**Kick-off: countertop sushi roll cutter**

Our buyer is a rental firm that hires kitchen machines to caterers, supermarkets and pop-up bars. Its customers cut rolls by hand, slowly and unevenly. The firm wants a machine that a new hirer can use after a minute's showing. Units change hands weekly, travel in vans and come back dirty.

**Needs**
- One roll in, eight pieces out. Rolls are made on standard nori sheets: 180 to 200 mm long, 25 to 50 mm thick, up to 0.5 kg a load. Allow 15 N for each cut. Sets for six and ten pieces come later.
- A roll cut and back within 6 s, four rolls a minute in a rush.
- At most 410 mm wide, 300 deep and 530 high, closed and without its lead. One person carries it, so 16 kg at most.
- 230 V, 75 W while cutting, on a detachable lead with a C13 connector.
- A hand that reaches in to load must not meet a bare cutting edge. Nothing may move while the operator's hands can be inside, or while a guard is open, missing or badly seated. That must not depend on software.
- If the power fails, nothing drops.
- Everything that the food touches comes out for washing without tools. No raw metal edge where hands carry, load or wash.
- Wet counters and splashes must not reach the electrics.
- Depot staff change wearing parts with ordinary hand tools.
- It will be tested to EN 60335-2-64, commercial kitchen machines.

**Business**
We plan 1,500 a year. This is a middle-priced professional product: cost matters, but a unit that fails on hire costs the buyer more.

We are a metalworking shop with some plastics moulding. We have no brushing machine, and our tumbler can't take large panels or wide, thin sheet, so these need another answer for their edges.

**Design reasoning**

## What the roll asks for

Eight pieces need seven cuts. Made together, they take 7 × 15 = 105 N. The 6 s limit covers the way out and back. Hirers will reach in without thinking, so the place where the roll is loaded and the place where it is cut should lie apart.

## Bring the roll to the knives

| Choice | Option | Outcome |
|---|---|---|
| What moves | Knives drop onto a resting roll | Seven edges come down to where hands load. Rejected |
| | Roll rises to fixed knives | Edges stay above the opening. Chosen |
| Edges | Level with the shelf | They only press, unless a second drive saws. Rejected |
| | 40° from the feed | They slide 1.2 mm along the roll for each millimetre pressed in. Chosen |
| Lift drive | Crank, 110 mm radius for a 220 mm stroke | Up to 200 N × 0.11 m = 22 N m. Rejected |
| | Two toothed belts, 15.9 mm pitch radius | 200 N × 0.0159 m = 3.2 N m. Chosen |

The track leans back 20°, so the shelf slopes to the rear and the roll settles into the corner against the cradle's back. There the edge crosses 213 mm above the shelf at rest. A stroke of 220 mm carries the shelf 7 mm past it, so the cut goes right through.

## Cradle and knives

The cradle is one comb of 2 mm sheet with eight fingers at 23.75 mm pitch. Its 3.4 mm slots leave 1.45 mm each side of a 0.5 mm blade. Sliding end guides open from 175 to 205 mm.

The cut pushes the knife frame upward. Its forks drop over four pins, and two spring plungers hold it down, with about 53 N on each.

At the top the pieces sit between the knives. A sprung comb, the stripper, runs between the blades and pushes them out as the cradle returns.

## Keeping fingers off the edges

The ground edges begin about 37 mm above the opening's upper rim, within a finger's reach. So the stripper is also the guard. At rest its fingers lie under the edges, their undersides 6 mm below. A 12 mm fingertip sinks 6 − √(36 − 1.7²) = 0.25 mm into a slot. The rising cradle or roll lifts the stripper out of the way.

Two start buttons, 335 mm apart, occupy both hands. Reed sensors for the knife frame and both covers sit in the relay coils' circuit with the buttons, so letting go or opening a guard cuts the motor without software.

## A lift that tips as it pushes

The cradle overhangs two rods, 45 mm apart. Cut, stripper and weight come to about 141 N. With a 50 mm roll they act 58 mm in front of the rods, while the belts pull with 183 N about 32 mm behind: (141 × 58 + 183 × 32) / 45 ≈ 310 N on each rod's pair of rollers. These are 17 mm across, of slippery UHMW-PE, and run dry between steel angles.

The cradle's hooks load the 8 mm upper rod 67 mm from its middle. The pull, held by the carriages 158 mm out, gives 141 / 2 × 91 = 6.4 N m. The tipping, held by the rollers 140 mm out, gives 141 × 58 / 45 / 2 × 73 = 6.6 N m. Square to each other, they make 9.2 N m; over 50 mm³ that is 184 MPa.

| Drive item | Needed | Available |
|---|---|---|
| Lift force | 105 cut + 18 stripper + 60 weight and friction = 183 N | 3.5 N m / 15.9 mm = 220 N, less a tenth in the belts: 200 N |
| Belt clamp, at the 290 N current limit | 145 N; 290 × 238 / 333 = 207 N if one outer knife jams | 6 teeth × 35 N = 210 N, hardly more: a longer clamp has to be worked out |
| Motor belt, 16 mm wide | 320 N | 10 teeth × 56 N = 560 N |

A 24 V motor with a 50:1 worm turns at 60 rpm. One turn lifts 100 mm, so the speed is 100 mm/s. A cross shaft drives both belts and keeps the rods level. The worm is there to hold the cradle without power.

## Pieces and processes

| Pieces | Material | Process, and what it asks |
|---|---|---|
| Side housings | ABS V0 | Moulded, 3 mm walls, 1° draft; button holes lie across the draw and are drilled |
| Front and upper covers | PP | Moulded, 2.5 mm; slides form the slots that snap over pegs |
| End guides; button caps | Acetal; ABS | Moulded |
| Walls, base, back wall, guide angles, tray | Stainless 304 | Laser and brake; open edges of walls and base are chamfered, the tray's lip is curled, and its low rims and the back wall's top are folded over, since the tumbler can't take such wide sheet; the narrow angles are tumbled |
| Rear panel, motor bracket | Galvanised DX51D | Laser and brake; the panel is powder-coated |
| Cradle comb and hooks | Stainless 304 | Laser, brake, tumble, non-stick coat |
| Cradle clip | Spring steel 301 | Cut, bent, tumbled |
| Knives | Stainless 420 | Laser, hardened to 52 HRC, ground last |
| Stripper, frame plates | Stainless 304 | Laser, tumble; the stripper is also bent |
| Lower rod, rod spacers, shaft, posts, pegs | Stainless 303 | Turned |
| Upper rod | Stainless 17-4PH | Turned, hardened |
| Track rollers; stripper rollers | UHMW-PE; acetal | Turned |
| Carriages, belt clamps; bearing housings | Aluminium 6061-T6 | Milled; turned |

Bought: gearmotor, belts, pulleys, bearings, 24 V supply, C14 inlet with fuse and switch, buttons, sensors and plungers.

## Wires and water

Nothing electric rides on the cradle, so no cable flexes with the lift. Mains stays behind a back wall sealed with silicone; the side housings hold only 24 V. Strip brushes close the rods' slots, and each housing has a drain below.

## Building it and opening it again

The walls close over base, back wall and rods. Shaft, belts, motor and electrics follow, and are set with the lift running. Housings and rear panel close them in. Tray, cradle, knife frame and covers go on last.

To change a lift belt, the depot lifts out the covers and knife frame, and takes off the rear panel and one housing with its feet. It then undoes the belt clamp, loosens the idler and slides the endless belt off sideways. With both housings, lift belts and carriages off, each track roller comes out through a hole in its wall's slot.

## Check against the brief

What the rows above and below leave to be worked out is not yet in the model that follows, and must come before its release.

| Target | Verdict |
|---|---|
| Eight pieces, 180–200 mm rolls, 25–50 mm thick | Met for count and lengths; the thicknesses wait for the stripper's trials, below. The pitch is 190 / 8 = 23.75 mm, so each end piece is (180 − 142.5) / 2 = 18.75 mm on the shortest roll and 28.75 mm on the longest, 5 mm off the six inner ones. At 22 mm pitch a 200 mm roll's end pieces would be (200 − 132) / 2 = 34 mm. Sets for six and ten are left out for now; cradle and knife frame lift out to make way for them |
| 0.5 kg, 15 N a cut | To be tested. 183 of 200 N, but poor roller friction could ask for about 197 N. In a jam at the current limit the upper rod bears 184 × 290 / 141 = 378 MPa without any friction, and about 550 MPa if one outer knife jams and loads a single hook. That would overstress 303 stainless, so the rod is of hardened 17-4PH, which yields above 700 |
| 6 s | Met: 2 × 220 / 100 = 4.4 s |
| Four rolls a minute | To be tested. There is no fan, so the motor bridge may run hot in a rush |
| 410 × 300 × 530 mm | Met: about 370 × 272 × 476, which leaves 28 mm of depth for a door |
| 16 kg | Met on paper as drawn: estimated at 13 to 14.4 kg, which leaves 1.6 kg for door, catch and stiffer guard |
| 230 V, 75 W, C13 | To be measured. The motor takes 24 × 2.6 = 62 W and the controls 1.4 W, so the supply may lose 11 W at most; brief peaks go higher. The C14 inlet takes the C13 lead |
| No bare edge when loading | Missed for a pushing hand, met for a brushing one. A push above about 13 N lifts the guard, so a catch must hold it down until the rising cradle frees it. Even then a push could bend its 2 mm fingers up to the edges. Ribs on them wouldn't be enough: 50 N at a middle finger's tip, 101 mm from the 22 × 2 mm bar, would twist that bar by 50 × 101 / 2 × 127 / (75,000 × 55) = 0.08 rad, and so lift the tip by 8 mm, past the 6 mm gap. The catch and a stiffer guard have to be worked out together |
| No motion with hands inside or guards off | Met for the operator with guards open or missing. Missed with a guard seated on its left side only, since all the sensors are on the left wall: each guard needs one on the right too, whose lead and place in the circuit have to be worked out. Missed too if a reed sticks closed, which only software would notice: wired in series, the second sensor would still cut the motor. Missed for other hands: a second person could reach in, a taped-down button could free one hand, and there is no separate emergency stop. A door over the loading opening, 28 mm deep at most and wired into the same circuit, must keep every hand out, stop the lift when opened and come off for washing; its hinge and its sensor have to be worked out |
| Nothing drops | To be tested on the worm, at the top, where weight and the stripper's 23 N pull down. If it creeps, the motor needs a brake |
| Tool-free washing | Met for cradle, knife frame, tray and covers. Missed for the rods and the bay's walls, which stray rice can reach: they are wiped in place. Will the buyer accept that, or pay for lift-out liners, which still leave the rods and their tracks to be wiped? |
| No raw edges | Missed for the knives' backs, which stay as lasered where hands wash the frame: they must be rounded when the edges are ground. Met elsewhere. The tumbler can't take tray, back wall and base, whose edges would stay as cut: the tray's low rims and the back wall's top are folded over, the tray's short ends are filed round, and the base is chamfered. The cradle clip and the narrow guide angles are tumbled |
| Dry electrics, EN 60335-2-64 | To be tested |
| Hand-tool repair | Met for lift belts, knives and track rollers. The 17 mm rollers can't pass the 11 mm slots, and without another way out a side wall would have to come off and the back wall be sealed again. So each slot has an 18 mm hole, and spacers on the rods' ends keep the rollers from slipping into it in use. Only one rod's rollers are at the holes at a time; the other's still run between the walls. To be tested for the motor belt, since the cross shaft must first come out of its pressed-on bearings |
| Middle price at 1,500 a year | Not costed |
| A minute's showing, weekly van trips | To be tested with new hirers and on a shaken machine: snaps hold covers and cradle, but only its weight holds the tray down |

Two more faults stay open. Thick rolls bear the stripper's 13 to 23 N, and pieces of thin rolls that stick may be pushed out behind the shelf, so the stripper must be reshaped in trials with 25 and 50 mm rolls.

design.py (build123d, millimetres) builds the pieces and their assembly, and ends with product, the parts list, where each made piece names the folder of its shop programs. Its other words: bodies: what moves as one, the first standing still; joins: how the copies of a body hold; joints: a tree, each at 0 in the pose drawn; stops: copies that meet at the end of a range; couples: gears, screws, belts and cables; followers: pushed along until they touch; springs: their two ends; cables: drawn only; order: each copy with the way it comes from, and how far; show: about six seconds of the product at work; bends: pressed aside as the other moves; in_place: wound, tied or threaded where it sits; yearly: how many are made in a year; spec: the ratings, loads, sizes and flows of such a product; drives: what moves each axis; tools: tool points with their payload. Part 1 of 4:

FILE: design.py
"""Countertop sushi roll cutter: a belt lift carries the roll up a leaning track into seven fixed knives."""

import functools
import math

from build123d import *


SIDES = (-1, 1)  # left, right
LOW = (Align.CENTER, Align.CENTER, Align.MIN)
HIGH = (Align.CENTER, Align.CENTER, Align.MAX)
CLEAR = {3: 3.4, 4: 4.5, 5: 5.5, 6: 6.6}  # clearance holes
PITCH = {3: 0.5, 4: 0.7, 5: 0.8, 6: 1}  # metric coarse threads
CLINCH = {3: (4.2, 6.3, 1.5), 4: (5.4, 7.9, 2), 10: (13, 15.5, 4.5)}  # self-clinching nuts: hole, body, height
FAR = 600  # length of cutting tools that only have to reach past a piece


def sin(degrees):
    return math.sin(math.radians(degrees))


def cos(degrees):
    return math.cos(math.radians(degrees))


def tan(degrees):
    return math.tan(math.radians(degrees))


def step(point, length, angle):
    """The point that lies so far from another, at that angle from the first axis."""
    return point[0] + length * cos(angle), point[1] + length * sin(angle)


def toward(a, b):
    """The angle of the line from one point to another."""
    return math.degrees(math.atan2(b[1] - a[1], b[0] - a[0]))


def meet(a, angle_a, b, angle_b):
    """Where two lines cross, each given by a point and an angle."""
    return step(a, ((b[0] - a[0]) * sin(angle_b) - (b[1] - a[1]) * cos(angle_b)) / sin(angle_b - angle_a), angle_a)


# ---- Side housings; outline points are (y, z)
HALF_WIDTH = 185
BAY = 150  # half the width of the bay
SHELL = 3  # wall of the housings
DRAFT = 1
RIM_CHAMFER, INNER_R = 2.2, 0.8
FRONT, REAR, BOTTOM = -132, 132, 6.8
TOE = (-131, 54)  # crease of the lower front
TOE_LEAN, TOE_R = 19, 20
CHIN_Z, CHIN_ANGLE, WAIST_R = 205, 45, 25
SHOULDER_Z, SHOULDER_ANGLE, SHOULDER_R, SHOULDER_PLAN_R = 250, 23, 85, 25
PEAK, PEAK_R = (75.5, 464), 8
SLOPE_LEAN, ROOF_ANGLE = 37.5, 21
GRIP_FROM, GRIP_TO, GRIP_Z, GRIP_ANGLE, GRIP_R = 14, 109, 21.5, 65, 12  # hand grip in the lower edge
CREASE_R = 4
HOUSING_OUTLINE = [
    (TOE[0], BOTTOM, TOE_R),
    (GRIP_FROM, BOTTOM, CREASE_R),
    (*meet((GRIP_FROM, BOTTOM), GRIP_ANGLE, (0, GRIP_Z), 0), GRIP_R),
    (*meet((GRIP_TO, BOTTOM), -GRIP_ANGLE, (0, GRIP_Z), 0), GRIP_R),
    (GRIP_TO, BOTTOM, CREASE_R),
    (REAR, BOTTOM, CREASE_R),
    (*meet(PEAK, -ROOF_ANGLE, (REAR, 0), 90), CREASE_R),
    (*PEAK, PEAK_R),
    (*meet(PEAK, 90 - SLOPE_LEAN, (FRONT, SHOULDER_Z), SHOULDER_ANGLE), SHOULDER_R),
    (FRONT, SHOULDER_Z),
    (FRONT, CHIN_Z),
    (*meet((FRONT, CHIN_Z), -CHIN_ANGLE, TOE, 90 - TOE_LEAN), WAIST_R),
    (*TOE, CREASE_R),
]
BOSSES = [(113, 228), (88, 410), (-66, 220)]  # screw bosses
BOSS_SLOT_W, BOSS_TRAVEL = 4.8, 1.2  # the feet's screws locate a housing; slots in the wall take up its shrinkage and its growth with heat
BOSS_D, INSERT_D, INSERT_L, BOSS_CORE_D = 9, 5, 8, 4.4
RIBS = [((113, 228), (130, 228)), ((113, 228), (113, 60)), ((88, 410), (130, 410)), ((88, 410), (36, 410)), ((-66, 220), (-66, 150)),
        ((-66, 150), (-100, 150)), ((-66, 220), (10, 370))]
RIB_T, RIB_H, RIB_DRAFT = 1.6, 8, 0.7
WEEP, WEEP_D = (157, -40), 5  # x and y of the drain under the rods' slot
BUTTON_X = 167.5
START_ALONG, POWER_ALONG = 34.5, 32  # up the shoulder from its front edge, and up the lower front from its crease
START_HOLE, POWER_HOLE = 16.25, 22.25
TAB_FROM, TAB_LENGTH = 45, 52  # the wall's tab that shows in the seam of the lower front
FOOT_X, FOOT_YS = 163, (-92, 119)
FOOT_D, FOOT_TIP_D, FOOT_H, FOOT_SEAT, FOOT_SINK = 20, 17, 7, 3, 9

# ---- Covers; they are built on the housings' slope: x across, s up the slope from the peak, w out of it
SLOPE = Location((0, *PEAK), (90 - SLOPE_LEAN, 0, 0))


def on_slope(y, z):
    y, z = y - PEAK[0], z - PEAK[1]
    return y * sin(SLOPE_LEAN) + z * cos(SLOPE_LEAN), z * sin(SLOPE_LEAN) - y * cos(SLOPE_LEAN)


def off_slope(s, w):
    return step(step(PEAK, s, 90 - SLOPE_LEAN), w, 180 - SLOPE_LEAN)


COVER_T, COVER_DRAFT, SHUT_OFF, COVER_BLEND, COVER_CHIN_R = 2.5, 1.1, 3, 4, 3.5
COVER_HALF, COVER_RIM = 149, -22  # half width at the rim, and the rim's w
FRONT_CENTRE, FRONT_R, FRONT_CROWN = (146, 235), 279, 3
FACET_CENTRE, FACET_R, FACET_ANGLE = (121, 227), 250, 50  # the facets along both edges, which narrow toward the foot
COVER_LOW_Z = 192
LIP_S, LIP_OUT, LIP_SIDE, LIP_BLEND, LIP_END, LIP_END_ANGLE = -118, 6, 7, 12, 18, 60
PIVOT, STOP_R, STOP_ANGLE, COVER_SWING = (-118, 212), 30, 72, 90
STOP_PEG = step(PIVOT, STOP_R, STOP_ANGLE)
EXIT_LEAN = 20  # the pegs' ways out of the flanks lean so far toward the cover's foot
LOBE_W = -38  # the flanks reach so far in, round the end of the stop slot
CATCH, CATCH_ARM, PIVOT_ARM = (-135, -12), (1.8, 10), (1.6, 5)  # the peg that holds the cover shut, at s and w; the springy arms' width, and their root above the peg
BARB, BARB_FROM, BARB_TO, ARM_TIP, SLIT = 0.5, 1.95, 2.6, 5.2, 1.2  # the barbs stand so far into the peg's way, and so far from its middle
COVER_MAGNET, COVER_MAGNET_D, COVER_MAGNET_H, STAKE_T, STAKE_W = (-186, -12), 8, 1, 0.4, 0.7  # at s and w, under a heat-staked rim
PEG_D, PEG_L, PEG_HEAD, PEG_HEAD_H, PEG_BORE, PEG_PLAY = 7, 5, 12, 1.5, 4.2, 0.3
DOME_CENTRE, DOME_R, DOME_CROWN, DOME_HALF, DOME_END = (51, 313), 150, 3.5, 144, -128
DOME_FACET_R, DOME_FACET_ANGLE = 139, 50
BRIM_W, BRIM_FROM, BRIM_TO, BRIM_CROWN, BRIM_R = 3.5, -108, 7, 5, 22  # the upper cover's flat flange
BRIM_UNDER = BRIM_W - COVER_T
SKIRT_FROM, SKIRT_TO, DOME_PEGS, DOME_PEG_W, DOME_MAGNET = BRIM_FROM + 4, -20, (-90, -31), -12, (-60, -12)
DOME_SLIDE, DOME_ARM = 9, (2.2, 7)  # it drops over its pegs and slides so far down the slope

# ---- Lift; it is built on its track: x across, v to the rear, u up the track from the lower rod at home
TRACK_FOOT, TRACK_LEAN = (-37, 51), 20
TRACK = Location((0, *TRACK_FOOT), (-TRACK_LEAN, 0, 0))


def off_track(v, u):
    return step(step(TRACK_FOOT, v, -TRACK_LEAN), u, 90 - TRACK_LEAN)


def on_track(x, v, u):
    return Vector(x, *off_track(v, u))


X, Y, Z = Vector(1, 0, 0), Vector(0, 1, 0), Vector(0, 0, 1)
V, U = Vector(0, cos(TRACK_LEAN), -sin(TRACK_LEAN)), Vector(0, sin(TRACK_LEAN), cos(TRACK_LEAN))
S, W = Vector(0, sin(SLOPE_LEAN), cos(SLOPE_LEAN)), Vector(0, -cos(SLOPE_LEAN), sin(SLOPE_LEAN))
STROKE, OVERRUN = 220, 2
ROD_GAP, LOWER_ROD_D, UPPER_ROD_D, ROD_HALF = 45, 10, 8, 130
JOURNAL_D, JOURNAL_PLAY, ROD_SOCKET, ROD_THREAD_L = 7, 0.05, 6, 11
ROLLER_D, ROLLER_L, ROLLER_PLAY, ROLLER_CHAMFER = 17, 19.6, 0.25, 1
ANGLE_T, ANGLE_L, ANGLE_WEB, ANGLE_EDGE = 1.5, 300, 19, 22
ANGLE_SCREW_V, ANGLE_SCREW_PITCH = 17, 105
ANGLE_FROM = {-1: -11, 1: -29.5}  # lower ends of the front and the rear angle
ROD_SLOT_W, ROD_SPACER_D, ROLLER_HOLE = 11, 9, 18  # its ends stop the rods' spacers 1 mm past the buffers; the rollers come out through the hole, which only one rod's rollers can face at a time
BRUSH_U, BRUSH_W, BRUSH_T, BRUSH_RIM, BRISTLE_T = (-12, 277), 26, 1.6, 3, 0.8  # it shuts the slot against rice and splashes
CARRIAGE_X, CARRIAGE_W, CARRIAGE_NOSE, CARRIAGE_HEEL, CARRIAGE_R = 166.5, 22, 9, -12.5, 3
CARRIAGE_MAGNET_D, MAGNET_H, CARRIAGE_MAGNET_U, CARRIAGE_MAGNET_X = 6, 3, 29, 6.5
CLAMP_U, CLAMP_L, CLAMP_T, CLAMP_CHAMFER, CLAMP_SCREW_X, CLAMP_THREAD_L = 46, 30, 5, 3, 8, 8
CLAMP_TEETH, CLAMP_GROOVE, CLAMP_FLANK, CLAMP_SQUEEZE = 6, (2.5, 1.45), 30, 0.2  # a groove's floor and depth, for AT5 teeth
CARRIAGE_TOP = CLAMP_U + CLAMP_L / 2
BUFFER_D, BUFFER_H, BUFFER_V, BUFFER_THREAD_L = 15, 15, 3, 8
BUFFERS = [(BUFFER_V, CARRIAGE_HEEL - OVERRUN - BUFFER_D / 2), (BUFFER_V, CARRIAGE_TOP + STROKE + OVERRUN + BUFFER_D / 2)]

# ---- Drive
BELT_PITCH, BELT_BACK, BELT_LAND, BELT_TOOTH = 5, 0.9, 0.6, ((1.8, 0), (1.25, 1.2))  # AT5: back and land from the pitch line; half a tooth: along the belt, depth
BELT_W, MOTOR_BELT_W = 10, 16  # at 35 N a tooth and centimetre, a clamp carries 210 N and the motor belt 560 N; at the current limit they pull with 145 and 320 N
PULLEY_TEETH, PULLEY_OD, PULLEY_SPARE, PULLEY_FLANGE, PULLEY_FLANGE_T, PULLEY_HUB, PULLEY_HUB_L = 20, 30.6, 1, 36, 1.5, 23, 6
PULLEY_GROOVE = (3.9, 2.7, 1.35)  # mouth, floor, depth
PULLEY_R = PULLEY_TEETH * BELT_PITCH / (2 * math.pi)
LIFT_RATIO = 360 / (PULLEY_TEETH * BELT_PITCH)  # degrees of the cross shaft for a millimetre of lift
SET_SCREW_AT = {width: width / 2 + PULLEY_SPARE + PULLEY_FLANGE_T + PULLEY_HUB_L / 2 for width in (BELT_W, MOTOR_BELT_W)}
LIFT_BELT_L, MOTOR_BELT_L = 660, 255
LIFT_CENTRES, MOTOR_CENTRES = ((length - PULLEY_TEETH * BELT_PITCH) / 2 for length in (LIFT_BELT_L, MOTOR_BELT_L))
SHAFT = (48, 15)  # v, u
IDLER = (SHAFT[0], SHAFT[1] + LIFT_CENTRES)
BELT_V = SHAFT[0] - PULLEY_R - BELT_BACK  # the back of the belt's front run
CHANNEL_W, CHANNEL_DEPTH = BELT_W + 0.5, BELT_BACK + BELT_LAND - CLAMP_SQUEEZE  # the belt's bed in the carriage
CLAMP_V = BELT_V + CHANNEL_DEPTH
BELT_PHASE = (CLAMP_U - SHAFT[1]) % BELT_PITCH  # how far the teeth have moved on from even places
MOTOR_ANGLE = 36  # from v toward u
FLAT_ANGLE, MOTOR_FLAT_ANGLE = (angle - BELT_PHASE * LIFT_RATIO for angle in (45, 108))
MOTOR = step(SHAFT, MOTOR_CENTRES, MOTOR_ANGLE)
SHAFT_D, SHAFT_END_D, FLAT_DEPTH, FLAT_L = 12, 10, 1, 8
BEARING_SEAT_D, PULLEY_SEAT_D = SHAFT_END_D + 0.01, SHAFT_END_D - 0.02  # m5 and f7
SHAFT_HALF = CARRIAGE_X + SET_SCREW_AT[BELT_W] + PULLEY_HUB_L / 2
BEARING_OD, BEARING_W, BEARING_RING, BALL_ROW = 22, 6, 13.8, (19, 3)  # 6900
HUB_FLANGE_D, HUB_FLANGE_T, HUB_SPIGOT_D, HUB_SPIGOT_L, HUB_BORE, HUB_PCD = 42, 2, 26, 6.5, 18, 36
HUB_SEAT_D, HUB_LEAD = BEARING_OD + 0.02, 0.4  # H7: the outer rings slide
PRELOAD_OD, PRELOAD_ID, PRELOAD_T, PRELOAD_H = 21.6, 17.8, 0.3, 1.2  # a wave washer behind each takes up 0.4 mm of the chassis' width, either way
HUB_SEAT_L = BEARING_W + PRELOAD_H
IDLER_W, IDLER_SLEEVE_D, IDLER_HALF, IDLER_SPACER_D, IDLER_SPACER_BORE, IDLER_WASHER, TENSION = 15, 9, 8, 20, 6.2, (18, 6.4, 1.6), 2.5
MOTOR_X, MOTOR_BELT_X = 102, 119.5  # the gearbox's face, and the middle of its belt
GEARBOX, GEARBOX_END, GEARBOX_HOLES, GEARBOX_THREAD_L = (72, 56, 40), 28, (58, 42), 8
MOTOR_D, MOTOR_L, MOTOR_SHAFT_L, MOTOR_BOSS_D = 48, 75, 35, 16
BRACKET_T, BRACKET_W, BRACKET_FOOT, BRACKET_SCREWS = 2.5, 60, 34, [(x, y) for x in (-12, -26) for y in (-20, 20)]
MOTOR_POST, MOTOR_POST_D, BRACKET_EAR = (50, 104), 12, 20  # the post props the bracket's top against the belt's pull

# ---- Chassis
WALL_T, WALL_GAP, WALL_REAR, WALL_FOOT = 2, 1, 128, 10.2  # its rear and its foot tabs
WALL_FLANGE, WALL_FLANGE_Z, FOOT_TAB_L, FOOT_TABS = 18, (72, 400), 20, ((-102, -82), (112, 126))
FRONT_TAB_L, RELIEF = 10, 2
BASE_T, BASE_Z, BASE_FRONT, BASE_REAR = 1.5, 14, -106, 129
FLOOR = BASE_Z + BASE_T
BASE_FLANGE_Y, BASE_FLANGE_Z, BASE_REAR_Z, BASE_SCREWS = (43, 122), 40, 70, ((50, 32), (100, 32))
TONGUE_Y, TONGUE_W = -55, 20
DRAIN_L, DRAIN_PITCH, DRAIN_Y, DRAIN_COUNT = 30, 50, 8, 5  # for condensation behind the back wall
BACK_T, BACK_V, BACK_U, BACK_FLANGE_U, BACK_FLANGE = 0.8, 27, (-15, 400), (45, 280), 16
BACK_SCREWS = [(BACK_V + 10, u) for u in (60, 165, 268)]
DRIP_L, DRIP_ANGLE, DAM_GAP = 12, 10, 0.3  # the back wall's foot is folded under, so that it drips into the tray
BEAD = 2.5  # sealant between the food bay and the electrics
PANEL_T, PANEL_HALF, PANEL_PROUD, PANEL_FRONT = 1.5, 149.5, 1.2, 80
PANEL_SCREWS = [(side * 140, z) for side in SIDES for z in (90, 235, 380)]
VENT_L, VENT_W, VENT_PITCH, VENT_COUNT, VENT_ZS = 36, 3, 10, 10, (105, 290)
BAR, BAR_D, BAR_END_D, BAR_STEP = (-119, 20.5), 10, 8, 131
TRAY_T, TRAY_HALF, TRAY_SIDE, TRAY_NARROW = 0.8, 144, 147, 128
TRAY_FRONT, TRAY_RAMP, TRAY_NOTCH, TRAY_REAR, TRAY_TOP, TRAY_LIP, TRAY_RIM = -131.5, -103, -44, -11.5, 31.5, 6.5, 8
EDGE_BREAK = 0.3  # chamfer on the open edges of the walls, the base and the rear panel; it is cut, but not drawn
TRAY_HEM, TRAY_HEM_R = 3, 0.8  # the lip's edge is folded in, where fingers pull the tray
RIM_HEM, RIM_HEM_R = 3, 0.4  # the tray's low rims and the back wall's top are folded over; the tray's short ends are filed round
SHEET_R = 1  # inner bend radius of sheet up to 1 mm; thicker sheet bends at its own thickness

# ---- Cradle, in (v, u)
COMB_T, FINGERS, FINGER_PITCH, COMB_HALF, BACKREST_HALF = 2, 8, 23.75, 90, 87.5
SLOTS = [(k - (FINGERS - 2) / 2) * FINGER_PITCH for k in range(FINGERS - 1)]
SLOT_W, MOUTH_W, WINDOW_W, TAPER_L, TIP_TAPER_U = 3.4, 8.8, 11.6, 10, 72
SHELF_U, BACKREST_V, FINGER_TOP, COMB_UNDER = 27, -33, 96.5, -16
NOSE_V, NOSE_R, STRUT_ANGLE, CURL_R, CURL_L = -110, 4, 30, 3, 8
COMB_HEEL, WINDOW_END = -19.5, -40
EAR_HALF, EAR_FROM, EAR_TO, EAR_R = 103, -96, -42, 3
HOOK_X, HOOK_W, HOOK_T, HOOK_V, HOOK_TAB_W = 67, 26, 2.5, -15, 16
HOOK_FOOT, HOOK_TOP, HOOK_REACH, HOOK_BARB, HOOK_FORK, HOOK_PLAY = -21, 56, 8.5, 40, 4, 0.15
HOOK_WINDOW_W, HOOK_WINDOW_U = 6, (14, 40)
HOOK_RIVETS, CLIP_RIVET_X, CLIP_RIVET_V, RIVET_D, RIVET_HOLE = (-26, -34), 7, -30, 3, 3.1
CRADLE_RIVETS = [(side * HOOK_X, v) for side in SIDES for v in HOOK_RIVETS] + [(side * CLIP_RIVET_X, CLIP_RIVET_V) for side in SIDES]
FINGER_RIVET, FINGER_RIVET_D = (84.5, 36), 2  # at x and u
CLIP_T, CLIP_W, CLIP_V, CLIP_R, CLIP_KNEE, CLIP_RAMP = 0.8, 26, -14, 3.2, 24, 35
COLLAR_D, COLLAR_L, COLLAR_BORE, COLLAR_CONE, COLLAR_PLAY = 16, 40, 8.1, 3.4, 0.2  # they cover the upper rod between clip and hooks, so that the cradle seats in one place only
COLLAR_X = HOOK_X - HOOK_W / 2 - COLLAR_PLAY  # their outer ends
GUIDE_T, GUIDE_TAB, GUIDE_NECK, GUIDE_FOOT = 4, (-62, -14, 47, 66), (-31, -21), (73.5, -88)
GUIDE_FOOT_T, GUIDE_TRAVEL, GUIDE_RIVET_XS, GUIDE_RIVET_V, GUIDE_SLOT_W = 3.5, 15, (77, 84), -48, 3.2
SHOE_X, SHOE_L, SHOE_W, SHOE_T = 82.5, 18, 8, 1  # it covers the slot over the foot, and keeps the rivets' heads off the coat
WAVE_GAP, WAVE_H = 0.5, 0.85  # the wave springs' room, to which the foot's draft adds 0.3; they are drawn into the foot that they press
GUSSET_T, GUSSET_X = 3, 77  # behind the outer finger

# ---- Blade frame, in (v, u), for eight pieces; the exchange sets for six and ten are left out
BLADE_T, EDGE_ANGLE, BEVEL_ANGLE, BLADE_HEEL, BLADE_EAR = 0.5, 40, 10, -22, 8
EDGE_FROM, EDGE_TO = 7, 131  # the ground stretch, from the foot; foot and heel stand out of the stripper, and stay blunt
TIE_RODS, TIE_D, TIE_THREAD_L = [(-119, 150), (-72, 338), (-32, 338)], 5.8, 10
SLEEVE_D, SLEEVE_BORE = 10, 6
PLATE_X, PLATE_T = 132, 2
POST_THREAD, POST_THREAD_L, PILOT_D, PILOT_L, PILOT_HOLE = 5, 8, 7, 1.7, 7.1
PIN_POSTS, PIN_FOOT_D, PIN_CONE, PIN_D, PIN_L, PIN_CHAMFER = [(-66, 216), (-18, 330)], 16, 3, 8, 6, 1
FRAME_PLAY, FORK_L, FORK_PRONG, FORK_LEAD = 0.4, 10, 7, 2
LOCK_POST, LOCK_D, LOCK_L, LOCK_HOLE, LOCK_HOLE_L, LOCK_CHAMFER = (-42, 294), 18, 10, 5.8, 5, 1
LATCH_THREAD, LATCH_THREAD_L, LATCH_PIN, LATCH_TRAVEL, LATCH_HEX, LATCH_KNOB = 10, 7.5, 5, 5, (13, 6), (21, 15)  # index plunger M10 x 1
FRAME_MAGNET, FRAME_MAGNET_D, FRAME_MAGNET_H = (-48, 320), 12, 6

# ---- Stripper: a sprung comb that lies under the edges at rest, and guards them; the cradle lifts it between the knives, and on its way back it pushes the pieces out
# It is drawn about the lower tie rod: y to the rear, z up its slide, which leans forward from the track.
STRIPPER_AT, STRIPPER_ROD_D = (-145, 268), 8  # v and u of the rod in front of it, which is the blade frame's handle
STRIPPER_LEAN, STRIPPER_TRAVEL, STRIPPER_PLAY = 12, 104, 0.4
STRIPPER_T, STRIPPER_FRONT, STRIPPER_BAR, STRIPPER_KNEE_R = 2, 6.5, (39, 61), 3
GUARD_GAP, GUARD_TO, GUARD_TIP_R = 6, 138, 2  # the fingers' undersides lie so far under the edges, and reach so far along them
CHEEK_ROLLERS, CHEEK_RIM, CHEEK_REAR, PLATE_RIM = [(40, 38), (40, 78)], 8, 56, 13  # the rollers run in a slot of each plate, whose ends stop them
CHEEK_ROLLER_D, CHEEK_ROLLER_BORE, CHEEK_ROLLER_L, CHEEK_ROLLER_LEAD, CHEEK_FLANGE_D, CHEEK_FLANGE_T = 13, 7.2, 4.7, 0.4, 18, 2
SPRING_X, SPRING_Z, SPRING_HOLE, SPRING_RIM, SPRING_D, SPRING_WIRE = 116, 78, 2.5, 4, 12, 0.8

# ---- Electrics
CAP_D, CAP_H, CAP_TOP, CAP_T, CAP_CHAMFER = 28, 11, 18, 2, 1.8
START_BARREL, START_BEZEL_D, START_BEZEL_H, START_STEM_D, START_DEPTH, BUTTON_TRAVEL = 16, 22, 4, 8, 24, 3
POWER_BARREL, POWER_HEAD_D, POWER_HEAD_H, POWER_BEZEL, POWER_KEY_D, POWER_DEPTH = 22, 25, 2.2, (2.7, 1.5), 17, 30
TAG, TAG_PITCH, TAG_L, SWITCH_PLUG, PLUG_PINCH = (2.8, 0.5), 8, 7, (7, 14, 12), 0.04
STEM_KNURL, STEM_RIBS = 0.1, 12
SENSOR, SENSOR_HOLES, SENSOR_HOLE_OFF, SENSOR_SET, SENSOR_GAP = (23, 14, 6), 14, 3.5, 1, 4.5
REED_OFF, LIFT_LEAD, GUARD_LEAD = 3.5, 13, 9  # a reed is blind to a pole that faces its middle: the magnets stop so far toward its end
SUPPLY_AT, SUPPLY, SUPPLY_HOLES, SUPPLY_STEP, SUPPLY_PITCH, SUPPLY_THREAD_L = (-65, 74), (129, 97, 30), (105, 77), 17, 9.5, 2
SUPPLY_WASHER = (9, 3.2, 0.8)  # it keeps the screws within the 2 mm that the supply allows
INLET_AT, INLET_CUT, INLET_SCREW_X, INLET_DEPTH = (35, 44), (27.5, 47.5), 20, 24  # IEC 60320 C14 with fuse and switch; it lies on its side
INLET_SOCKET_Y, ROCKER_Y, ROCKER_TILT = -13.5, 14, 9
EARTH_STUD, PANEL_STUD = (40, 62), (20, 79)
BOARD_AT, BOARD, BOARD_CORNER_R, BOARD_HOLES, STANDOFF_L, STANDOFF_D = (85, 120), (70, 100, 1.6), 2, (60, 90), 10, 4.2
PLUGS = {"cover": (-20, 44), "frame": (-10, 44), "top": (0, 44), "home": (10, 44), "left start": (20, 44), "upper cover": (-28, 35), "right start": (28, 35), "power": (28, 26),
         "supply": (-14, -43), "motor": (14, -43)}
SIGNAL_GROMMET, GROMMET_HOLE, GROMMET_BORE = (42, 322), 12, 8
LANE_X, LANE_V, LANE_U, CLIP_EYE = 158, -34, 308, 8  # where the sensor leads run, clear of belt and carriage
CROSS_U, CROSS_CLIPS, POWER_CLIP_U = 205, (-40, 60), 60  # where leads cross behind the back wall, and run down to the power button


# ======================================================================== Sketch helpers
def rounded(points, inset=0.0, closed=True):
    """A wire through corners (a, b, radius), moved to its left by inset; the arcs keep their centres where they can."""
    spots = [Vector(p[0], p[1]) for p in points]
    count, path = len(spots), []
    for k, (spot, point) in enumerate(zip(spots, points)):
        into = (spot - spots[k - 1] if closed or k else spots[1] - spot).normalized()
        out = (spots[(k + 1) % count] - spot).normalized() if closed or k < count - 1 else into
        turn = math.degrees(math.atan2(into.cross(out).Z, into.dot(out)))
        left = Vector(-into.Y - out.Y, into.X + out.X).normalized()
        corner, way = spot + left * (inset / cos(turn / 2)), math.copysign(1, turn)
        if len(point) > 2 and point[2] and abs(turn) > 0.01:
            radius = max(point[2] - way * inset, 0.4)
            reach = radius * tan(abs(turn) / 2)
            path.append((corner - into * reach, corner + left * (way * radius * (1 / cos(turn / 2) - 1)), corner + out * reach))
        else:
            path.append((corner,))
    edges = []
    for k, corner in enumerate(path):
        if len(corner) == 3:
            edges.append(Edge.make_three_point_arc(*corner))
        if (closed or k < count - 1) and (path[(k + 1) % count][0] - corner[-1]).length > 1e-6:
            edges.append(Edge.make_line(corner[-1], path[(k + 1) % count][0]))
    return Wire(edges)


def outline(points, inset=0.0):
    """The face inside corners that run anticlockwise."""
    return Face(rounded(points, inset))


def bent(points, thickness, beside=0.0):
    """The section of a bent strip along its middle line; a corner is (a, b, inner radius). With beside, a band so wide on its left."""
    middle = [(p[0], p[1], p[2] + thickness / 2) if len(p) > 2 else p for p in points]
    one, other = (rounded(middle, inset, closed=False) for inset in (thickness / 2 + beside if beside else -thickness / 2, thickness / 2))
    return Face(Wire([*one.edges(), *other.edges(), *(Edge.make_line(one @ end, other @ end) for end in (0, 1))]))


def across(x, side=1):
    """The side view's plane at that x, seen from the right; side -1 mirrors the x."""
    return Plane.YZ.offset(side * x)


def facing(point, way, x_dir=None):
    """The place of a part whose z points that way."""
    return Location(Plane(origin=point, z_dir=way, x_dir=x_dir))


def sideways(x, spot=(0, 0), turn=0):
    """The place of a part that is drawn in (v, u), with its z along x."""
    return TRACK * Location(Plane.YZ.offset(x)) * Location((*spot, 0), (0, 0, turn))


def seat(side, start, along, angle, out):
    """Where a button sits on a housing's drafted rim: so far along the outline from start, facing to the out angle."""
    y, z = step(step(start, along, angle), -(BUTTON_X - BAY) * tan(DRAFT), out)
    way = Vector(side * sin(DRAFT), cos(out) * cos(DRAFT), sin(out) * cos(DRAFT))
    return facing((side * BUTTON_X, y, z), way, (0, cos(angle), sin(angle)))


START_SEATS = {side: seat(side, (FRONT, SHOULDER_Z), START_ALONG, SHOULDER_ANGLE, 90 + SHOULDER_ANGLE) for side in SIDES}
POWER_SEAT = seat(1, TOE, POWER_ALONG, 90 - TOE_LEAN, 180 - TOE_LEAN)


def sensor_by(magnet, angle, along, beside):
    """A sensor on the left wall, so far along and beside its magnet; its x runs toward its lead, and its reed lies toward +y."""
    return facing((-BAY - WALL_T, *step(step(magnet, along, angle), beside, angle + 90)), -X, (0, cos(angle), sin(angle)))


SENSORS = {
    "home": sensor_by(off_track(-CARRIAGE_NOSE, CARRIAGE_MAGNET_U), 90 - TRACK_LEAN, -LIFT_LEAD, SENSOR_GAP + SENSOR[1] / 2),
    "top": sensor_by(off_track(-CARRIAGE_NOSE, CARRIAGE_MAGNET_U + STROKE), 90 - TRACK_LEAN, LIFT_LEAD, SENSOR_GAP + SENSOR[1] / 2),
    "cover": sensor_by(off_slope(*COVER_MAGNET), -SLOPE_LEAN, GUARD_LEAD, REED_OFF),
    "frame": sensor_by(off_track(*FRAME_MAGNET), -TRACK_LEAN, GUARD_LEAD, 0),  # it stays open while the latches' pins stand on their posts
    "upper cover": sensor_by(off_slope(*DOME_MAGNET), -SLOPE_LEAN, GUARD_LEAD, REED_OFF),
}
SENSOR_STUDS = [place * Location((way * SENSOR_HOLES / 2, -SENSOR_HOLE_OFF, -WALL_T)) for place in SENSORS.values() for way in SIDES]
ANGLE_SCREWS = [(way * ANGLE_SCREW_V, ANGLE_FROM[way] + ANGLE_L / 2 + k * ANGLE_SCREW_PITCH) for way in SIDES for k in (-1, 0, 1)]
HUB_SCREWS = [step(SHAFT, HUB_PCD / 2, angle) for angle in (90, 210, 330)]
PEGS = [PIVOT, STOP_PEG, off_slope(*CATCH), *(off_slope(s, DOME_PEG_W) for s in DOME_PEGS)]
WALL_NUTS = {3: [off_track(*spot) for spot in ANGLE_SCREWS + BACK_SCREWS + HUB_SCREWS], 4: [*BASE_SCREWS, *PEGS]}
MOTOR_Y, MOTOR_Z = off_track(*MOTOR)


def grid(centre, pitches):
    return [(centre[0] + a * pitches[0] / 2, centre[1] + b * pitches[1] / 2) for a in SIDES for b in SIDES]


GEARBOX_SCREWS = grid((MOTOR_Y, MOTOR_Z + GEARBOX[0] / 2 - GEARBOX_END), GEARBOX_HOLES[::-1])


# ======================================================================== Side housings and covers
@functools.cache
def housing_body(inset=0):
    """The right housing as one solid, from its open face at x = 0; with inset, the room inside it."""
    depth = HALF_WIDTH - BAY - inset
    lean = depth * tan(DRAFT)
    with BuildPart() as body:
        with BuildSketch(Plane.YZ):
            add(outline(HOUSING_OUTLINE, inset))
        extrude(amount=depth, taper=DRAFT)
        with BuildSketch(Plane.XY.offset(CHIN_Z - 2 * SHOULDER_PLAN_R)):  # the shoulder is round seen from above
            with Locations((depth / 2, FRONT)):
                Rectangle(2 * depth, 3 * SHOULDER_PLAN_R)
            add(outline([(-depth, FRONT + inset - lean), (depth, FRONT + inset + lean, SHOULDER_PLAN_R - inset), (depth, REAR), (-depth, REAR)]), mode=Mode.SUBTRACT)
        extrude(amount=SHOULDER_Z - CHIN_Z + 4 * SHOULDER_PLAN_R, mode=Mode.SUBTRACT)
        outer = body.faces().filter_by(lambda face: face.normal_at().X > 0.3 or face.normal_at().Y < -0.99 and face.center().Z > CHIN_Z)  # side, shoulder and its front
        rim = [edge for face in outer for edge in face.edges() if edge.center().X > 0.1]
        rim = [edge for edge in rim if rim.count(edge) == 1]
        if inset:
            fillet(rim, INNER_R)
        else:
            chamfer(rim, RIM_CHAMFER)
    return body.part


@functools.cache
def housing_room():
    """What the core forms: the hollow, less its bosses and ribs."""
    floor = HALF_WIDTH - BAY - SHELL
    with BuildPart() as room:
        add(housing_body(SHELL))
        with BuildSketch(Plane.YZ.offset(WALL_T)):
            with Locations(*BOSSES):
                Circle(BOSS_D / 2)
        extrude(amount=floor, taper=-RIB_DRAFT, mode=Mode.SUBTRACT)
        for a, b in RIBS:
            with BuildSketch(Plane.YZ.offset(floor - RIB_H)):
                with Locations(((a[0] + b[0]) / 2, (a[1] + b[1]) / 2)):
                    Rectangle(math.dist(a, b), RIB_T, rotation=toward(a, b))
            extrude(amount=RIB_H + 1, taper=-RIB_DRAFT, mode=Mode.SUBTRACT)
        with BuildSketch(Plane.YZ):
            with Locations(*BOSSES):
                Circle(INSERT_D / 2)
        extrude(amount=WALL_T + INSERT_L)
        with BuildSketch(Plane.YZ):
            with Locations(*BOSSES):
                Circle(BOSS_CORE_D / 2)
        extrude(amount=floor, taper=RIB_DRAFT)
        with BuildSketch(Plane.YZ):  # notch in the rim, where the wall's tab shows
            with Locations(step(TOE, TAB_FROM + TAB_LENGTH / 2, 90 - TOE_LEAN)):
                Rectangle(TAB_LENGTH, 3 * SHELL, rotation=90 - TOE_LEAN)
        extrude(amount=WALL_T - 0.5, taper=5)
    return room.part


def housing_holes(side):
    """Place and diameter of the holes for buttons, foot screws and drain, in the right housing's own coordinates."""
    home = Location((-BAY, 0, 0))
    feet = [(facing((FOOT_X - BAY, y, BOTTOM), (0, 0, -1)), CLEAR[4]) for y in FOOT_YS]
    return [(home * START_SEATS[1], START_HOLE), *feet, (facing((WEEP[0] - BAY, WEEP[1], BOTTOM), (0, 0, -1)), WEEP_D)] + [(home * POWER_SEAT, POWER_HOLE)] * (side > 0)


def housing(side):
    with BuildPart() as shell:
        add(housing_body())
        add(housing_room(), mode=Mode.SUBTRACT)
        for place, d in housing_holes(side):
            with Locations(place):
                Cylinder(d / 2, 2 * SHELL + 3, mode=Mode.SUBTRACT)
        if side < 0:
            mirror(about=Plane.YZ, mode=Mode.REPLACE)
    return shell.part


def make_left_housing():
    return housing(-1)


def make_right_housing():
    return housing(1)


def barrel(centre, radius, crown, half):
    """A solid round an axis along x through centre (y, z), with a crowned rim."""
    s, w = on_slope(*centre)
    with BuildPart() as body:
        with BuildSketch(Plane(origin=(0, s, w), x_dir=(1, 0, 0), z_dir=(0, 0, 1))):
            with BuildLine():
                wide = half + 2 * LIP_OUT
                edge = radius + crown * (1 - (wide / half) ** 2)
                Polyline((wide, edge), (wide, 0), (-wide, 0), (-wide, edge))
                ThreePointArc((-wide, edge), (0, radius + crown), (wide, edge))
            make_face()
        revolve(axis=Axis((0, s, w), (1, 0, 0)), revolution_arc=180)
    return body.part


def facets(centre, radius, angle, half):
    """A double cone round an axis along x: it has that radius at x = half, and cuts the facets."""
    s, w = on_slope(*centre)
    with BuildPart() as body:
        with BuildSketch(Plane(origin=(0, s, w), x_dir=(1, 0, 0), z_dir=(0, 0, 1))):
            corners = [(half + reach, radius - reach * tan(angle)) for reach in (20, -40)]
            Polygon((half + 20, 0), *corners, *[(-x, r) for x, r in corners[::-1]], (-half - 20, 0), align=None)
        revolve(axis=Axis((0, s, w), (1, 0, 0)), revolution_arc=180)
    return body.part


def drafted_sides(half, low=COVER_RIM):
    """A block that is so wide at the covers' rim, and narrows outward by their draft."""
    with BuildPart() as body:
        with BuildSketch(Plane.XZ):
            edge = [(half - (w - COVER_RIM) * tan(COVER_DRAFT), w) for w in (low, 130)]
            Polygon(*edge, *[(-x, w) for x, w in edge[::-1]], align=None)
        extrude(amount=FAR, both=True)
    return body.part


def prism(corners):
    """A cutting tool that runs across the whole machine; its corners are (s, w)."""
    with BuildPart() as body:
        with BuildSketch(Plane.YZ):
            Polygon(*corners, align=None)
        extrude(amount=FAR / 2, both=True)
    return body.part


def blends(part):
    """The creases between a cover's front, facets and sides."""
    edges = [edge for face in part.faces().filter_by(GeomType.CONE) for edge in face.edges()]
    return [edge for edge in edges if edge.length > 60]


@functools.cache
def front_cover_body(inset=0.0):
    """The front cover as one solid, on past its lip; with inset, the room inside it or the lip round it."""
    chin = step((FRONT, CHIN_Z), inset, 90 - CHIN_ANGLE)
    foot, nose = (on_slope(*step(chin, reach, -CHIN_ANGLE)) for reach in (100, -200))
    with BuildPart() as body:
        add(barrel(FRONT_CENTRE, FRONT_R - inset, FRONT_CROWN, COVER_HALF))
        add(facets(FACET_CENTRE, FACET_R - inset / cos(FACET_ANGLE), FACET_ANGLE, COVER_HALF), mode=Mode.INTERSECT)
        add(drafted_sides(COVER_HALF + LIP_SIDE if inset < 0 else COVER_HALF - inset, LOBE_W), mode=Mode.INTERSECT)
        add(prism([foot, (LIP_S + 30, foot[1]), (LIP_S + 30, nose[1]), nose]), mode=Mode.INTERSECT)
        fillet(blends(body.part), LIP_BLEND if inset < 0 else COVER_BLEND - inset)
        if inset >= 0:
            fillet(body.faces().filter_by(GeomType.PLANE).sort_by(Axis.Y)[0].edges().sort_by(Axis.Z)[1:], COVER_CHIN_R - inset)
    return body.part


def lip_edge(w, back=0.0):
    """A point of the lip's upper face, or of a plane so far below it; it leans, so that the mould shuts on it."""
    return LIP_S - back + w * tan(SHUT_OFF), w


COVER_FOOT = on_slope(*meet((FRONT, CHIN_Z), -CHIN_ANGLE, (0, COVER_LOW_Z), 0))  # the front cover's lower edge
COVER_HEEL = meet(COVER_FOOT, -(90 - SLOPE_LEAN), (0, LOBE_W), 0)


def stop_peg(turn):
    """Where the stop peg stands in a flank, in (s, w), with the cover so far open."""
    return on_slope(*step(PIVOT, STOP_R, STOP_ANGLE - turn))


@functools.cache
def behind_front_cover():
    """All that lies beyond the front cover's edges."""
    lobe = [meet(stop_peg(SLOPE_LEAN), 90 - EXIT_LEAN, (0, w), 0) for w in (COVER_RIM, LOBE_W)]
    return prism([(-FAR, COVER_FOOT[1]), (-FAR, -FAR / 2), (FAR, -FAR / 2), (FAR, 100), lip_edge(100), lip_edge(COVER_RIM), *lobe, COVER_HEEL, COVER_FOOT])


@functools.cache
def lip_ring():
    with BuildPart() as ring:
        add(front_cover_body(-LIP_OUT))
        add(prism([lip_edge(COVER_RIM, COVER_T), lip_edge(COVER_RIM, -1), lip_edge(110, -1), lip_edge(110, COVER_T)]), mode=Mode.INTERSECT)
    return ring.part


LIP_RIB = COVER_HALF + 0.2
LIP_GAP = [(LIP_RIB, COVER_RIM), (LIP_RIB + 2 * LIP_SIDE, COVER_RIM), step((LIP_RIB, LIP_END), 4 * LIP_SIDE, LIP_END_ANGLE), (LIP_RIB + (LIP_END - COVER_RIM) * tan(RIB_DRAFT), LIP_END)]  # in (x, w)


def under_lip():
    """The lip ends above the housings; below that it runs on as a low rib, so that the core draws."""
    with BuildPart() as gap:
        with BuildSketch(Plane.XZ):
            Polygon(*LIP_GAP, align=None)
            mirror(about=Plane.YZ)
        extrude(amount=FAR, both=True)
        add(lip_ring(), mode=Mode.INTERSECT)
    return gap.part


PEG_HALF = (PEG_D + PEG_PLAY) / 2


def barbed_arm(width, root):
    """Corners round a springy arm, from its root to the slit behind it: aside from the peg, and along the way that the peg came."""
    barb, back = PEG_D / 2 - BARB, PEG_HALF + width
    return [(PEG_HALF, -0.6), (barb, -BARB_FROM), (barb, -BARB_TO), (PEG_HALF + 0.4, -ARM_TIP), (back, -ARM_TIP), (back, root), (back + SLIT, root)]


def cover_holes():
    """A flank's slots, in (s, w). Pivot and catch snap over their pegs, and the stop slot has a way out: half open, the cover pulls off forward."""
    def sprung(width, root, mouth):
        return [*barbed_arm(width, root), (PEG_HALF + width + SLIT, mouth)]

    def mirrored(corners):
        return [(-corner[0], *corner[1:]) for corner in corners]

    deep, catch = LOBE_W - 2, [(PEG_HALF, CATCH_ARM[1], 1), *sprung(*CATCH_ARM, COVER_RIM - CATCH[1] - 1)]
    with BuildSketch() as holes:
        with Locations(Location(on_slope(*PIVOT), -EXIT_LEAN)):
            add(outline([(PEG_HALF + 1.5, deep), (PEG_HALF, -PEG_D), (PEG_HALF, PEG_HALF, PEG_HALF), (-PEG_HALF, PEG_HALF, PEG_HALF), *mirrored(sprung(*PIVOT_ARM, deep))]))
        with Locations(CATCH):
            add(outline(catch[::-1] + mirrored(catch)))
        SlotArc(Edge.make_three_point_arc(*(stop_peg(turn) for turn in (0.3, COVER_SWING / 2, COVER_SWING - 0.3))), 2 * PEG_HALF)
        with Locations(Location(stop_peg(SLOPE_LEAN), -EXIT_LEAN)):
            Rectangle(2 * PEG_HALF + PEG_PLAY, 2 - deep, align=(Align.CENTER, Align.MAX))
    return holes.sketch


def magnet_seat(spot):
    """The floor of a magnet's pocket in a cover's left side."""
    return facing((COVER_MAGNET_H + STAKE_T + 0.2 - COVER_HALF, *spot), -X)


def magnet_pocket(spot):
    with BuildPart() as pocket:
        with Locations(magnet_seat(spot)):
            Cylinder(COVER_MAGNET_D / 2 + 0.1, COVER_MAGNET_D, align=LOW)
    return pocket.part


def staked(blank, spot):
    """A cover with the rim that is staked over its magnet."""
    with BuildPart() as cover:
        add(blank)
        with BuildSketch(Plane(magnet_seat(spot)).offset(COVER_MAGNET_H)):
            Circle(COVER_MAGNET_D / 2 + 0.2)
            Circle(COVER_MAGNET_D / 2 - STAKE_W, mode=Mode.SUBTRACT)
        extrude(amount=STAKE_T)
    return cover.part


@functools.cache
def front_cover_blank():
    """As moulded, before the magnet is staked in."""
    with BuildPart() as cover:
        add(lip_ring())
        add(under_lip(), mode=Mode.SUBTRACT)
        add(front_cover_body())
        add(front_cover_body(COVER_T), mode=Mode.SUBTRACT)
        add(behind_front_cover(), mode=Mode.SUBTRACT)
        with BuildSketch(*(across(COVER_HALF, side) for side in SIDES)):
            add(cover_holes())
        extrude(amount=2 * COVER_T, both=True, mode=Mode.SUBTRACT)
        add(magnet_pocket(COVER_MAGNET), mode=Mode.SUBTRACT)
    return cover.part


def make_front_cover():
    return staked(front_cover_blank(), COVER_MAGNET)


@functools.cache
def dome_body(inset=0.0):
    """The upper cover as one solid, on its flange and skirt; with inset, the room inside it."""
    low, high, half = BRIM_FROM - 2 * bool(inset), BRIM_TO - inset, COVER_HALF - inset
    with BuildPart() as body:
        add(barrel(DOME_CENTRE, DOME_R - inset, DOME_CROWN, DOME_HALF))
        add(facets(DOME_CENTRE, DOME_FACET_R - inset / cos(DOME_FACET_ANGLE), DOME_FACET_ANGLE, DOME_HALF), mode=Mode.INTERSECT)
        add(drafted_sides(DOME_HALF - inset), mode=Mode.INTERSECT)
        end = DOME_END - 2 * bool(inset)
        add(prism([(end + COVER_RIM * tan(SHUT_OFF), COVER_RIM), (100, COVER_RIM), (100, 100), (end + 100 * tan(SHUT_OFF), 100)]), mode=Mode.INTERSECT)
        fillet(blends(body.part), COVER_BLEND - inset)
        with Locations((0, BRIM_FROM / 2, BRIM_W - inset - 1)):
            Box(FAR, 1.5 * -BRIM_FROM, FAR, align=(Align.CENTER, Align.MIN, Align.MAX), mode=Mode.SUBTRACT)
        with BuildSketch(Plane.XY.offset(COVER_RIM)) as brim:
            with BuildLine():
                Polyline((-half, high), (-half, low), (half, low), (half, high))
                ThreePointArc((half, high), (0, high + BRIM_CROWN), (-half, high))
            make_face()
            fillet(brim.vertices().group_by(Axis.Y)[-1], BRIM_R - inset)
        extrude(amount=BRIM_W - inset - COVER_RIM, taper=COVER_DRAFT)
    return body.part


def skirt_gaps():
    """Under the flange, behind and in front of the skirt; the skirt's ends lean, so that the mould shuts beside them."""
    lean = (BRIM_UNDER - COVER_RIM) * tan(SHUT_OFF)
    return [prism([(SKIRT_TO - lean, COVER_RIM), (100, COVER_RIM), (100, BRIM_UNDER), (SKIRT_TO, BRIM_UNDER)]),
            prism([(DOME_END - 20, COVER_RIM), (SKIRT_FROM + lean, COVER_RIM), (SKIRT_FROM, BRIM_UNDER), (DOME_END - 20, BRIM_UNDER)])]


@functools.cache
def dome_room():
    """What the core forms: the hollow, and the places where the skirt is left out."""
    with BuildPart() as room:
        add(dome_body(COVER_T))
        add(skirt_gaps())
    return room.part

def dome_slots():
    """The skirt's bayonet slots, in (s, w): the upper peg slides over a stiff tongue, and the lower one over a springy barb."""
    r, rim, root = PEG_D / 2, COVER_RIM - DOME_PEG_W, DOME_ARM[1]
    arm = [(along, -aside) for aside, along in barbed_arm(*DOME_ARM)[:-1]]
    lower = [(-DOME_SLIDE - PEG_D, rim), (root, rim), *arm[::-1], (root, -PEG_HALF), (root, SLIT - PEG_HALF), (r, SLIT - PEG_HALF), (r, r, r), (-DOME_SLIDE - PEG_D, r)]
    upper = [(-DOME_SLIDE - PEG_HALF - 1, rim), (PEG_HALF + 1 - DOME_SLIDE, rim), (PEG_HALF - DOME_SLIDE, -PEG_HALF, 1), (r, -PEG_HALF, r), (r, r, r), (-DOME_SLIDE - PEG_HALF, r, 2)]
    with BuildSketch() as slots:
        for s, corners in zip(DOME_PEGS, (lower, upper)):
            with Locations((s, DOME_PEG_W)):
                add(outline(corners))
    return slots.sketch


@functools.cache
def upper_cover_blank():
    """As moulded, before the magnet is staked in."""
    with BuildPart() as cover:
        add(dome_body())
        add(dome_room(), mode=Mode.SUBTRACT)
        with BuildSketch(Plane.YZ):
            add(dome_slots())
        extrude(amount=FAR / 2, both=True, mode=Mode.SUBTRACT)
        add(magnet_pocket(DOME_MAGNET), mode=Mode.SUBTRACT)
    return cover.part


def make_upper_cover():
    return staked(upper_cover_blank(), DOME_MAGNET)


@functools.cache
def cap_body():
    with BuildPart() as body:
        with BuildSketch(Plane.XZ):
            add(outline([(0, 0), (CAP_D / 2, 0), (CAP_D / 2 - CAP_H * tan(DRAFT), CAP_H - CAP_CHAMFER, 0.8), (CAP_D / 2 - CAP_H * tan(DRAFT) - CAP_CHAMFER, CAP_H, 0.8), (0, CAP_H)]))
        revolve(axis=Axis.Z)
    return body.part


@functools.cache
def cap_room():
    """The cap's hollow, with the socket that grips the switch's stem."""
    roof, skirt, socket, mouth = CAP_H - CAP_T, CAP_D / 2 - CAP_T, START_STEM_D / 2 - 0.04, 4
    with BuildPart() as room:
        with BuildSketch(Plane.XZ):
            add(outline([(0, 0), (skirt, 0), (skirt - 0.2, roof, 2), (socket + 1.4, roof), (socket + 1.3, mouth), (socket + 0.4, mouth), (socket, mouth + 0.5), (socket, roof), (0, roof)]))
        revolve(axis=Axis.Z)
    return room.part


def make_button_cap():
    with BuildPart() as cap:
        add(cap_body())
        add(cap_room(), mode=Mode.SUBTRACT)
    return cap.part


# ======================================================================== Chassis
def clinch_holes(side):
    """Holes in a wall's face for self-clinching nuts, studs and standoffs, and for the posts' pilots: (y, z) and diameter."""
    left = [((place.position.Y, place.position.Z), 3) for place in SENSOR_STUDS] + [(spot, STANDOFF_D) for spot in grid(BOARD_AT, BOARD_HOLES)]
    return [(spot, CLINCH[d][0]) for d, spots in WALL_NUTS.items() for spot in spots] + [(off_track(*post), PILOT_HOLE) for post in (*PIN_POSTS, LOCK_POST)] + left * (side < 0)


def wall(side):
    """The right wall, from its bay face at x = 0; the left one is its mirror image, and carries the board and the sensors."""
    bend, middle, edge = 2 * WALL_T, WALL_T / 2, SHELL + WALL_GAP
    up, out = (Vector(0, cos(angle), sin(angle)) for angle in (90 - TOE_LEAN, 180 - TOE_LEAN))
    tab_foot = Vector(0, *TOE) + up * (TAB_FROM + 1)
    with BuildPart() as sheet:
        with BuildSketch(Plane.YZ):
            add(outline(HOUSING_OUTLINE, edge))
            with Locations((FOOT_TABS[1][1], 0), (WALL_REAR - bend, GRIP_Z)):
                Rectangle(FAR, FAR, align=Align.MIN, mode=Mode.SUBTRACT)
            for y0, y1 in FOOT_TABS:
                with Locations((y1 + RELIEF, WALL_FOOT + bend)):
                    Rectangle(3 * (y1 - y0), FAR, align=(Align.MAX, Align.MAX), mode=Mode.SUBTRACT)
            with Locations(step(TOE, TAB_FROM + TAB_LENGTH / 2, 90 - TOE_LEAN)):
                Rectangle(TAB_LENGTH - 2 + 2 * RELIEF, 2 * (edge + bend), rotation=90 - TOE_LEAN, mode=Mode.SUBTRACT)
            with Locations(off_track(0, (ROD_GAP + STROKE) / 2)):  # the rods' ends pass here
                SlotCenterToCenter(ROD_GAP + STROKE + 2 * OVERRUN, ROD_SLOT_W, rotation=90 - TRACK_LEAN, mode=Mode.SUBTRACT)
            with Locations(off_track(*IDLER)):  # belt tension
                SlotCenterToCenter(2 * TENSION, CLEAR[6], rotation=90 - TRACK_LEAN, mode=Mode.SUBTRACT)
            with Locations((TONGUE_Y, BASE_Z + BASE_T / 2)):
                Rectangle(TONGUE_W + 0.4, WALL_T, mode=Mode.SUBTRACT)
            holes = [(off_track(0, ROD_GAP), ROLLER_HOLE), (off_track(*SHAFT), HUB_SPIGOT_D + 0.2), (off_track(*SIGNAL_GROMMET), GROMMET_HOLE), *clinch_holes(side)]
            holes += [(spot, CLEAR[4]) for spot in (BAR, *(off_track(*buffer) for buffer in BUFFERS), *[MOTOR_POST] * (side > 0))]
            for boss in BOSSES:
                with Locations(boss):
                    SlotCenterToCenter(2 * BOSS_TRAVEL, BOSS_SLOT_W, rotation=toward((sum(FOOT_YS) / 2, BOTTOM), boss), mode=Mode.SUBTRACT)
            for spot, d in holes:
                with Locations(spot):
                    Circle(d / 2, mode=Mode.SUBTRACT)
        extrude(amount=WALL_T)
        with BuildSketch(Plane.XY.offset(WALL_FLANGE_Z[0])):  # flange for the rear panel
            add(bent([(middle, WALL_REAR - bend), (middle, WALL_REAR - middle, WALL_T), (-WALL_FLANGE, WALL_REAR - middle)], WALL_T))
        extrude(amount=WALL_FLANGE_Z[1] - WALL_FLANGE_Z[0])
        for y0, y1 in FOOT_TABS:
            with BuildSketch(Plane.XZ.offset(-y1)):
                add(bent([(middle, WALL_FOOT + bend), (middle, WALL_FOOT + middle, WALL_T), (FOOT_TAB_L, WALL_FOOT + middle)], WALL_T))
            extrude(amount=y1 - y0)
        with BuildSketch(Plane(origin=tab_foot, x_dir=X, z_dir=X.cross(out))):  # tab behind the housing's rim
            add(bent([(middle, -edge - bend), (middle, -edge - middle, WALL_T), (FRONT_TAB_L, -edge - middle)], WALL_T))
        extrude(amount=TAB_LENGTH - 2, dir=up)
        with Locations(*(facing((FOOT_X - BAY, y, WALL_FOOT), Z) for y in FOOT_YS), *(facing((x - BAY, WALL_REAR, z), Y) for x, z in PANEL_SCREWS if x > 0)):
            Cylinder(CLINCH[4][0] / 2, 3 * WALL_T, mode=Mode.SUBTRACT)
        if side < 0:
            mirror(about=Plane.YZ, mode=Mode.REPLACE)
    return sheet.part


def make_left_wall():
    return wall(-1)


def make_right_wall():
    return wall(1)


def make_base():
    """Underside at z = 0."""
    bend, middle = 2 * BASE_T, BASE_T / 2
    with BuildPart() as sheet:
        with BuildSketch():
            with Locations((0, BASE_FRONT)):
                Rectangle(2 * (BAY - bend), BASE_REAR - bend - BASE_FRONT, align=(Align.CENTER, Align.MIN))
                Rectangle(2 * BAY - 0.2, BASE_FLANGE_Y[0] - RELIEF - BASE_FRONT, align=(Align.CENTER, Align.MIN))
            with Locations((0, TONGUE_Y)):
                Rectangle(2 * (BAY + WALL_T), TONGUE_W)
            with Locations(*grid(SUPPLY_AT, SUPPLY_HOLES)):
                Circle(CLEAR[3] / 2, mode=Mode.SUBTRACT)
            with Locations(EARTH_STUD):
                Circle(4 / 2, mode=Mode.SUBTRACT)
            with Locations((0, DRAIN_Y)), GridLocations(DRAIN_PITCH, 0, DRAIN_COUNT, 1):
                SlotOverall(DRAIN_L, VENT_W, mode=Mode.SUBTRACT)
            with Locations(*((MOTOR_X + x, MOTOR_Y + y) for x, y in BRACKET_SCREWS)):  # the motor slides to tighten its belt
                SlotCenterToCenter(2 * TENSION, CLEAR[4], rotation=90, mode=Mode.SUBTRACT)
        extrude(amount=BASE_T)
        with BuildSketch(Plane.XZ.offset(-BASE_FLANGE_Y[1])):
            for side in SIDES:
                add(bent([(side * (BAY - bend), middle), (side * (BAY - middle), middle, BASE_T), (side * (BAY - middle), BASE_FLANGE_Z - BASE_Z)], BASE_T))
        extrude(amount=BASE_FLANGE_Y[1] - BASE_FLANGE_Y[0])
        with BuildSketch(Plane.YZ):
            add(bent([(BASE_REAR - bend, middle), (BASE_REAR - middle, middle, BASE_T), (BASE_REAR - middle, BASE_REAR_Z - BASE_Z)], BASE_T))
        extrude(amount=BAY - bend, both=True)
        with BuildSketch(Plane.YZ):
            with Locations(*((y, z - BASE_Z) for y, z in BASE_SCREWS)):
                Circle(CLEAR[4] / 2)
        extrude(amount=FAR, both=True, mode=Mode.SUBTRACT)
        with BuildSketch(Plane.XZ.offset(-BASE_REAR)):
            with Locations((INLET_AT[0], INLET_AT[1] - BASE_Z)):
                RectangleRounded(*INLET_CUT, 2, rotation=90)
                with GridLocations(0, 2 * INLET_SCREW_X, 1, 2):
                    Circle(CLINCH[3][0] / 2)
        extrude(amount=BASE_T, mode=Mode.SUBTRACT)
    return sheet.part


DRIP_HEEL = step((BACK_T / 2, BACK_U[0]), DRIP_L, TRACK_LEAN + DRIP_ANGLE)
DAM_TOP = off_track(BACK_V + DRIP_HEEL[0], DRIP_HEEL[1])[1]
BACK_SECTION = [step(DRIP_HEEL, DAM_TOP - FLOOR - DAM_GAP, TRACK_LEAN - 90), (*DRIP_HEEL, SHEET_R), (BACK_T / 2, BACK_U[0], SHEET_R), (BACK_T / 2, BACK_U[1])]


def make_back_wall():
    """Bay face at y = 0, z along the track."""
    bend, middle = BACK_T + SHEET_R, BACK_T / 2
    top, fold = BACK_U[1] - middle, middle + BACK_T + 2 * RIM_HEM_R
    with BuildPart() as sheet:
        with BuildSketch(Plane.YZ):
            add(bent([*BACK_SECTION[:-1], (middle, top, RIM_HEM_R), (fold, top, RIM_HEM_R), (fold, top - RIM_HEM)], BACK_T))
        extrude(amount=BAY - 0.1, both=True)
        with Locations(*((side * BAY, 0, sum(BACK_FLANGE_U) / 2) for side in SIDES)):
            Box(2 * bend, FAR, BACK_FLANGE_U[1] - BACK_FLANGE_U[0] + RELIEF, mode=Mode.SUBTRACT)
        with BuildSketch(Plane.XY.offset(BACK_FLANGE_U[0])):
            for side in SIDES:
                add(bent([(side * (BAY - bend), middle), (side * (BAY - middle), middle, SHEET_R), (side * (BAY - middle), BACK_FLANGE)], BACK_T))
        extrude(amount=BACK_FLANGE_U[1] - BACK_FLANGE_U[0])
        with BuildSketch(Plane.YZ):
            with Locations(*((v - BACK_V, u) for v, u in BACK_SCREWS)):
                Circle(CLEAR[3] / 2)
        extrude(amount=FAR, both=True, mode=Mode.SUBTRACT)
    return sheet.part


def make_sealant():
    """One bead down both sides of the back wall and along its foot, drawn square"""
    with BuildPart() as bead:
        with BuildSketch(Plane.YZ):
            add(bent(BACK_SECTION, BACK_T, BEAD))
        extrude(amount=BAY, both=True)
        Box(2 * (BAY - BEAD), FAR, 2 * FAR, mode=Mode.SUBTRACT)
        with Locations(Location((0, *BACK_SECTION[0]), (TRACK_LEAN, 0, 0)) * Location((0, -BACK_T / 2, -DAM_GAP))):
            Box(2 * BAY, BEAD, BEAD, align=(Align.CENTER, Align.MAX, Align.MIN))
    return bead.part


PANEL_FOOT = BASE_REAR_Z + 0.5
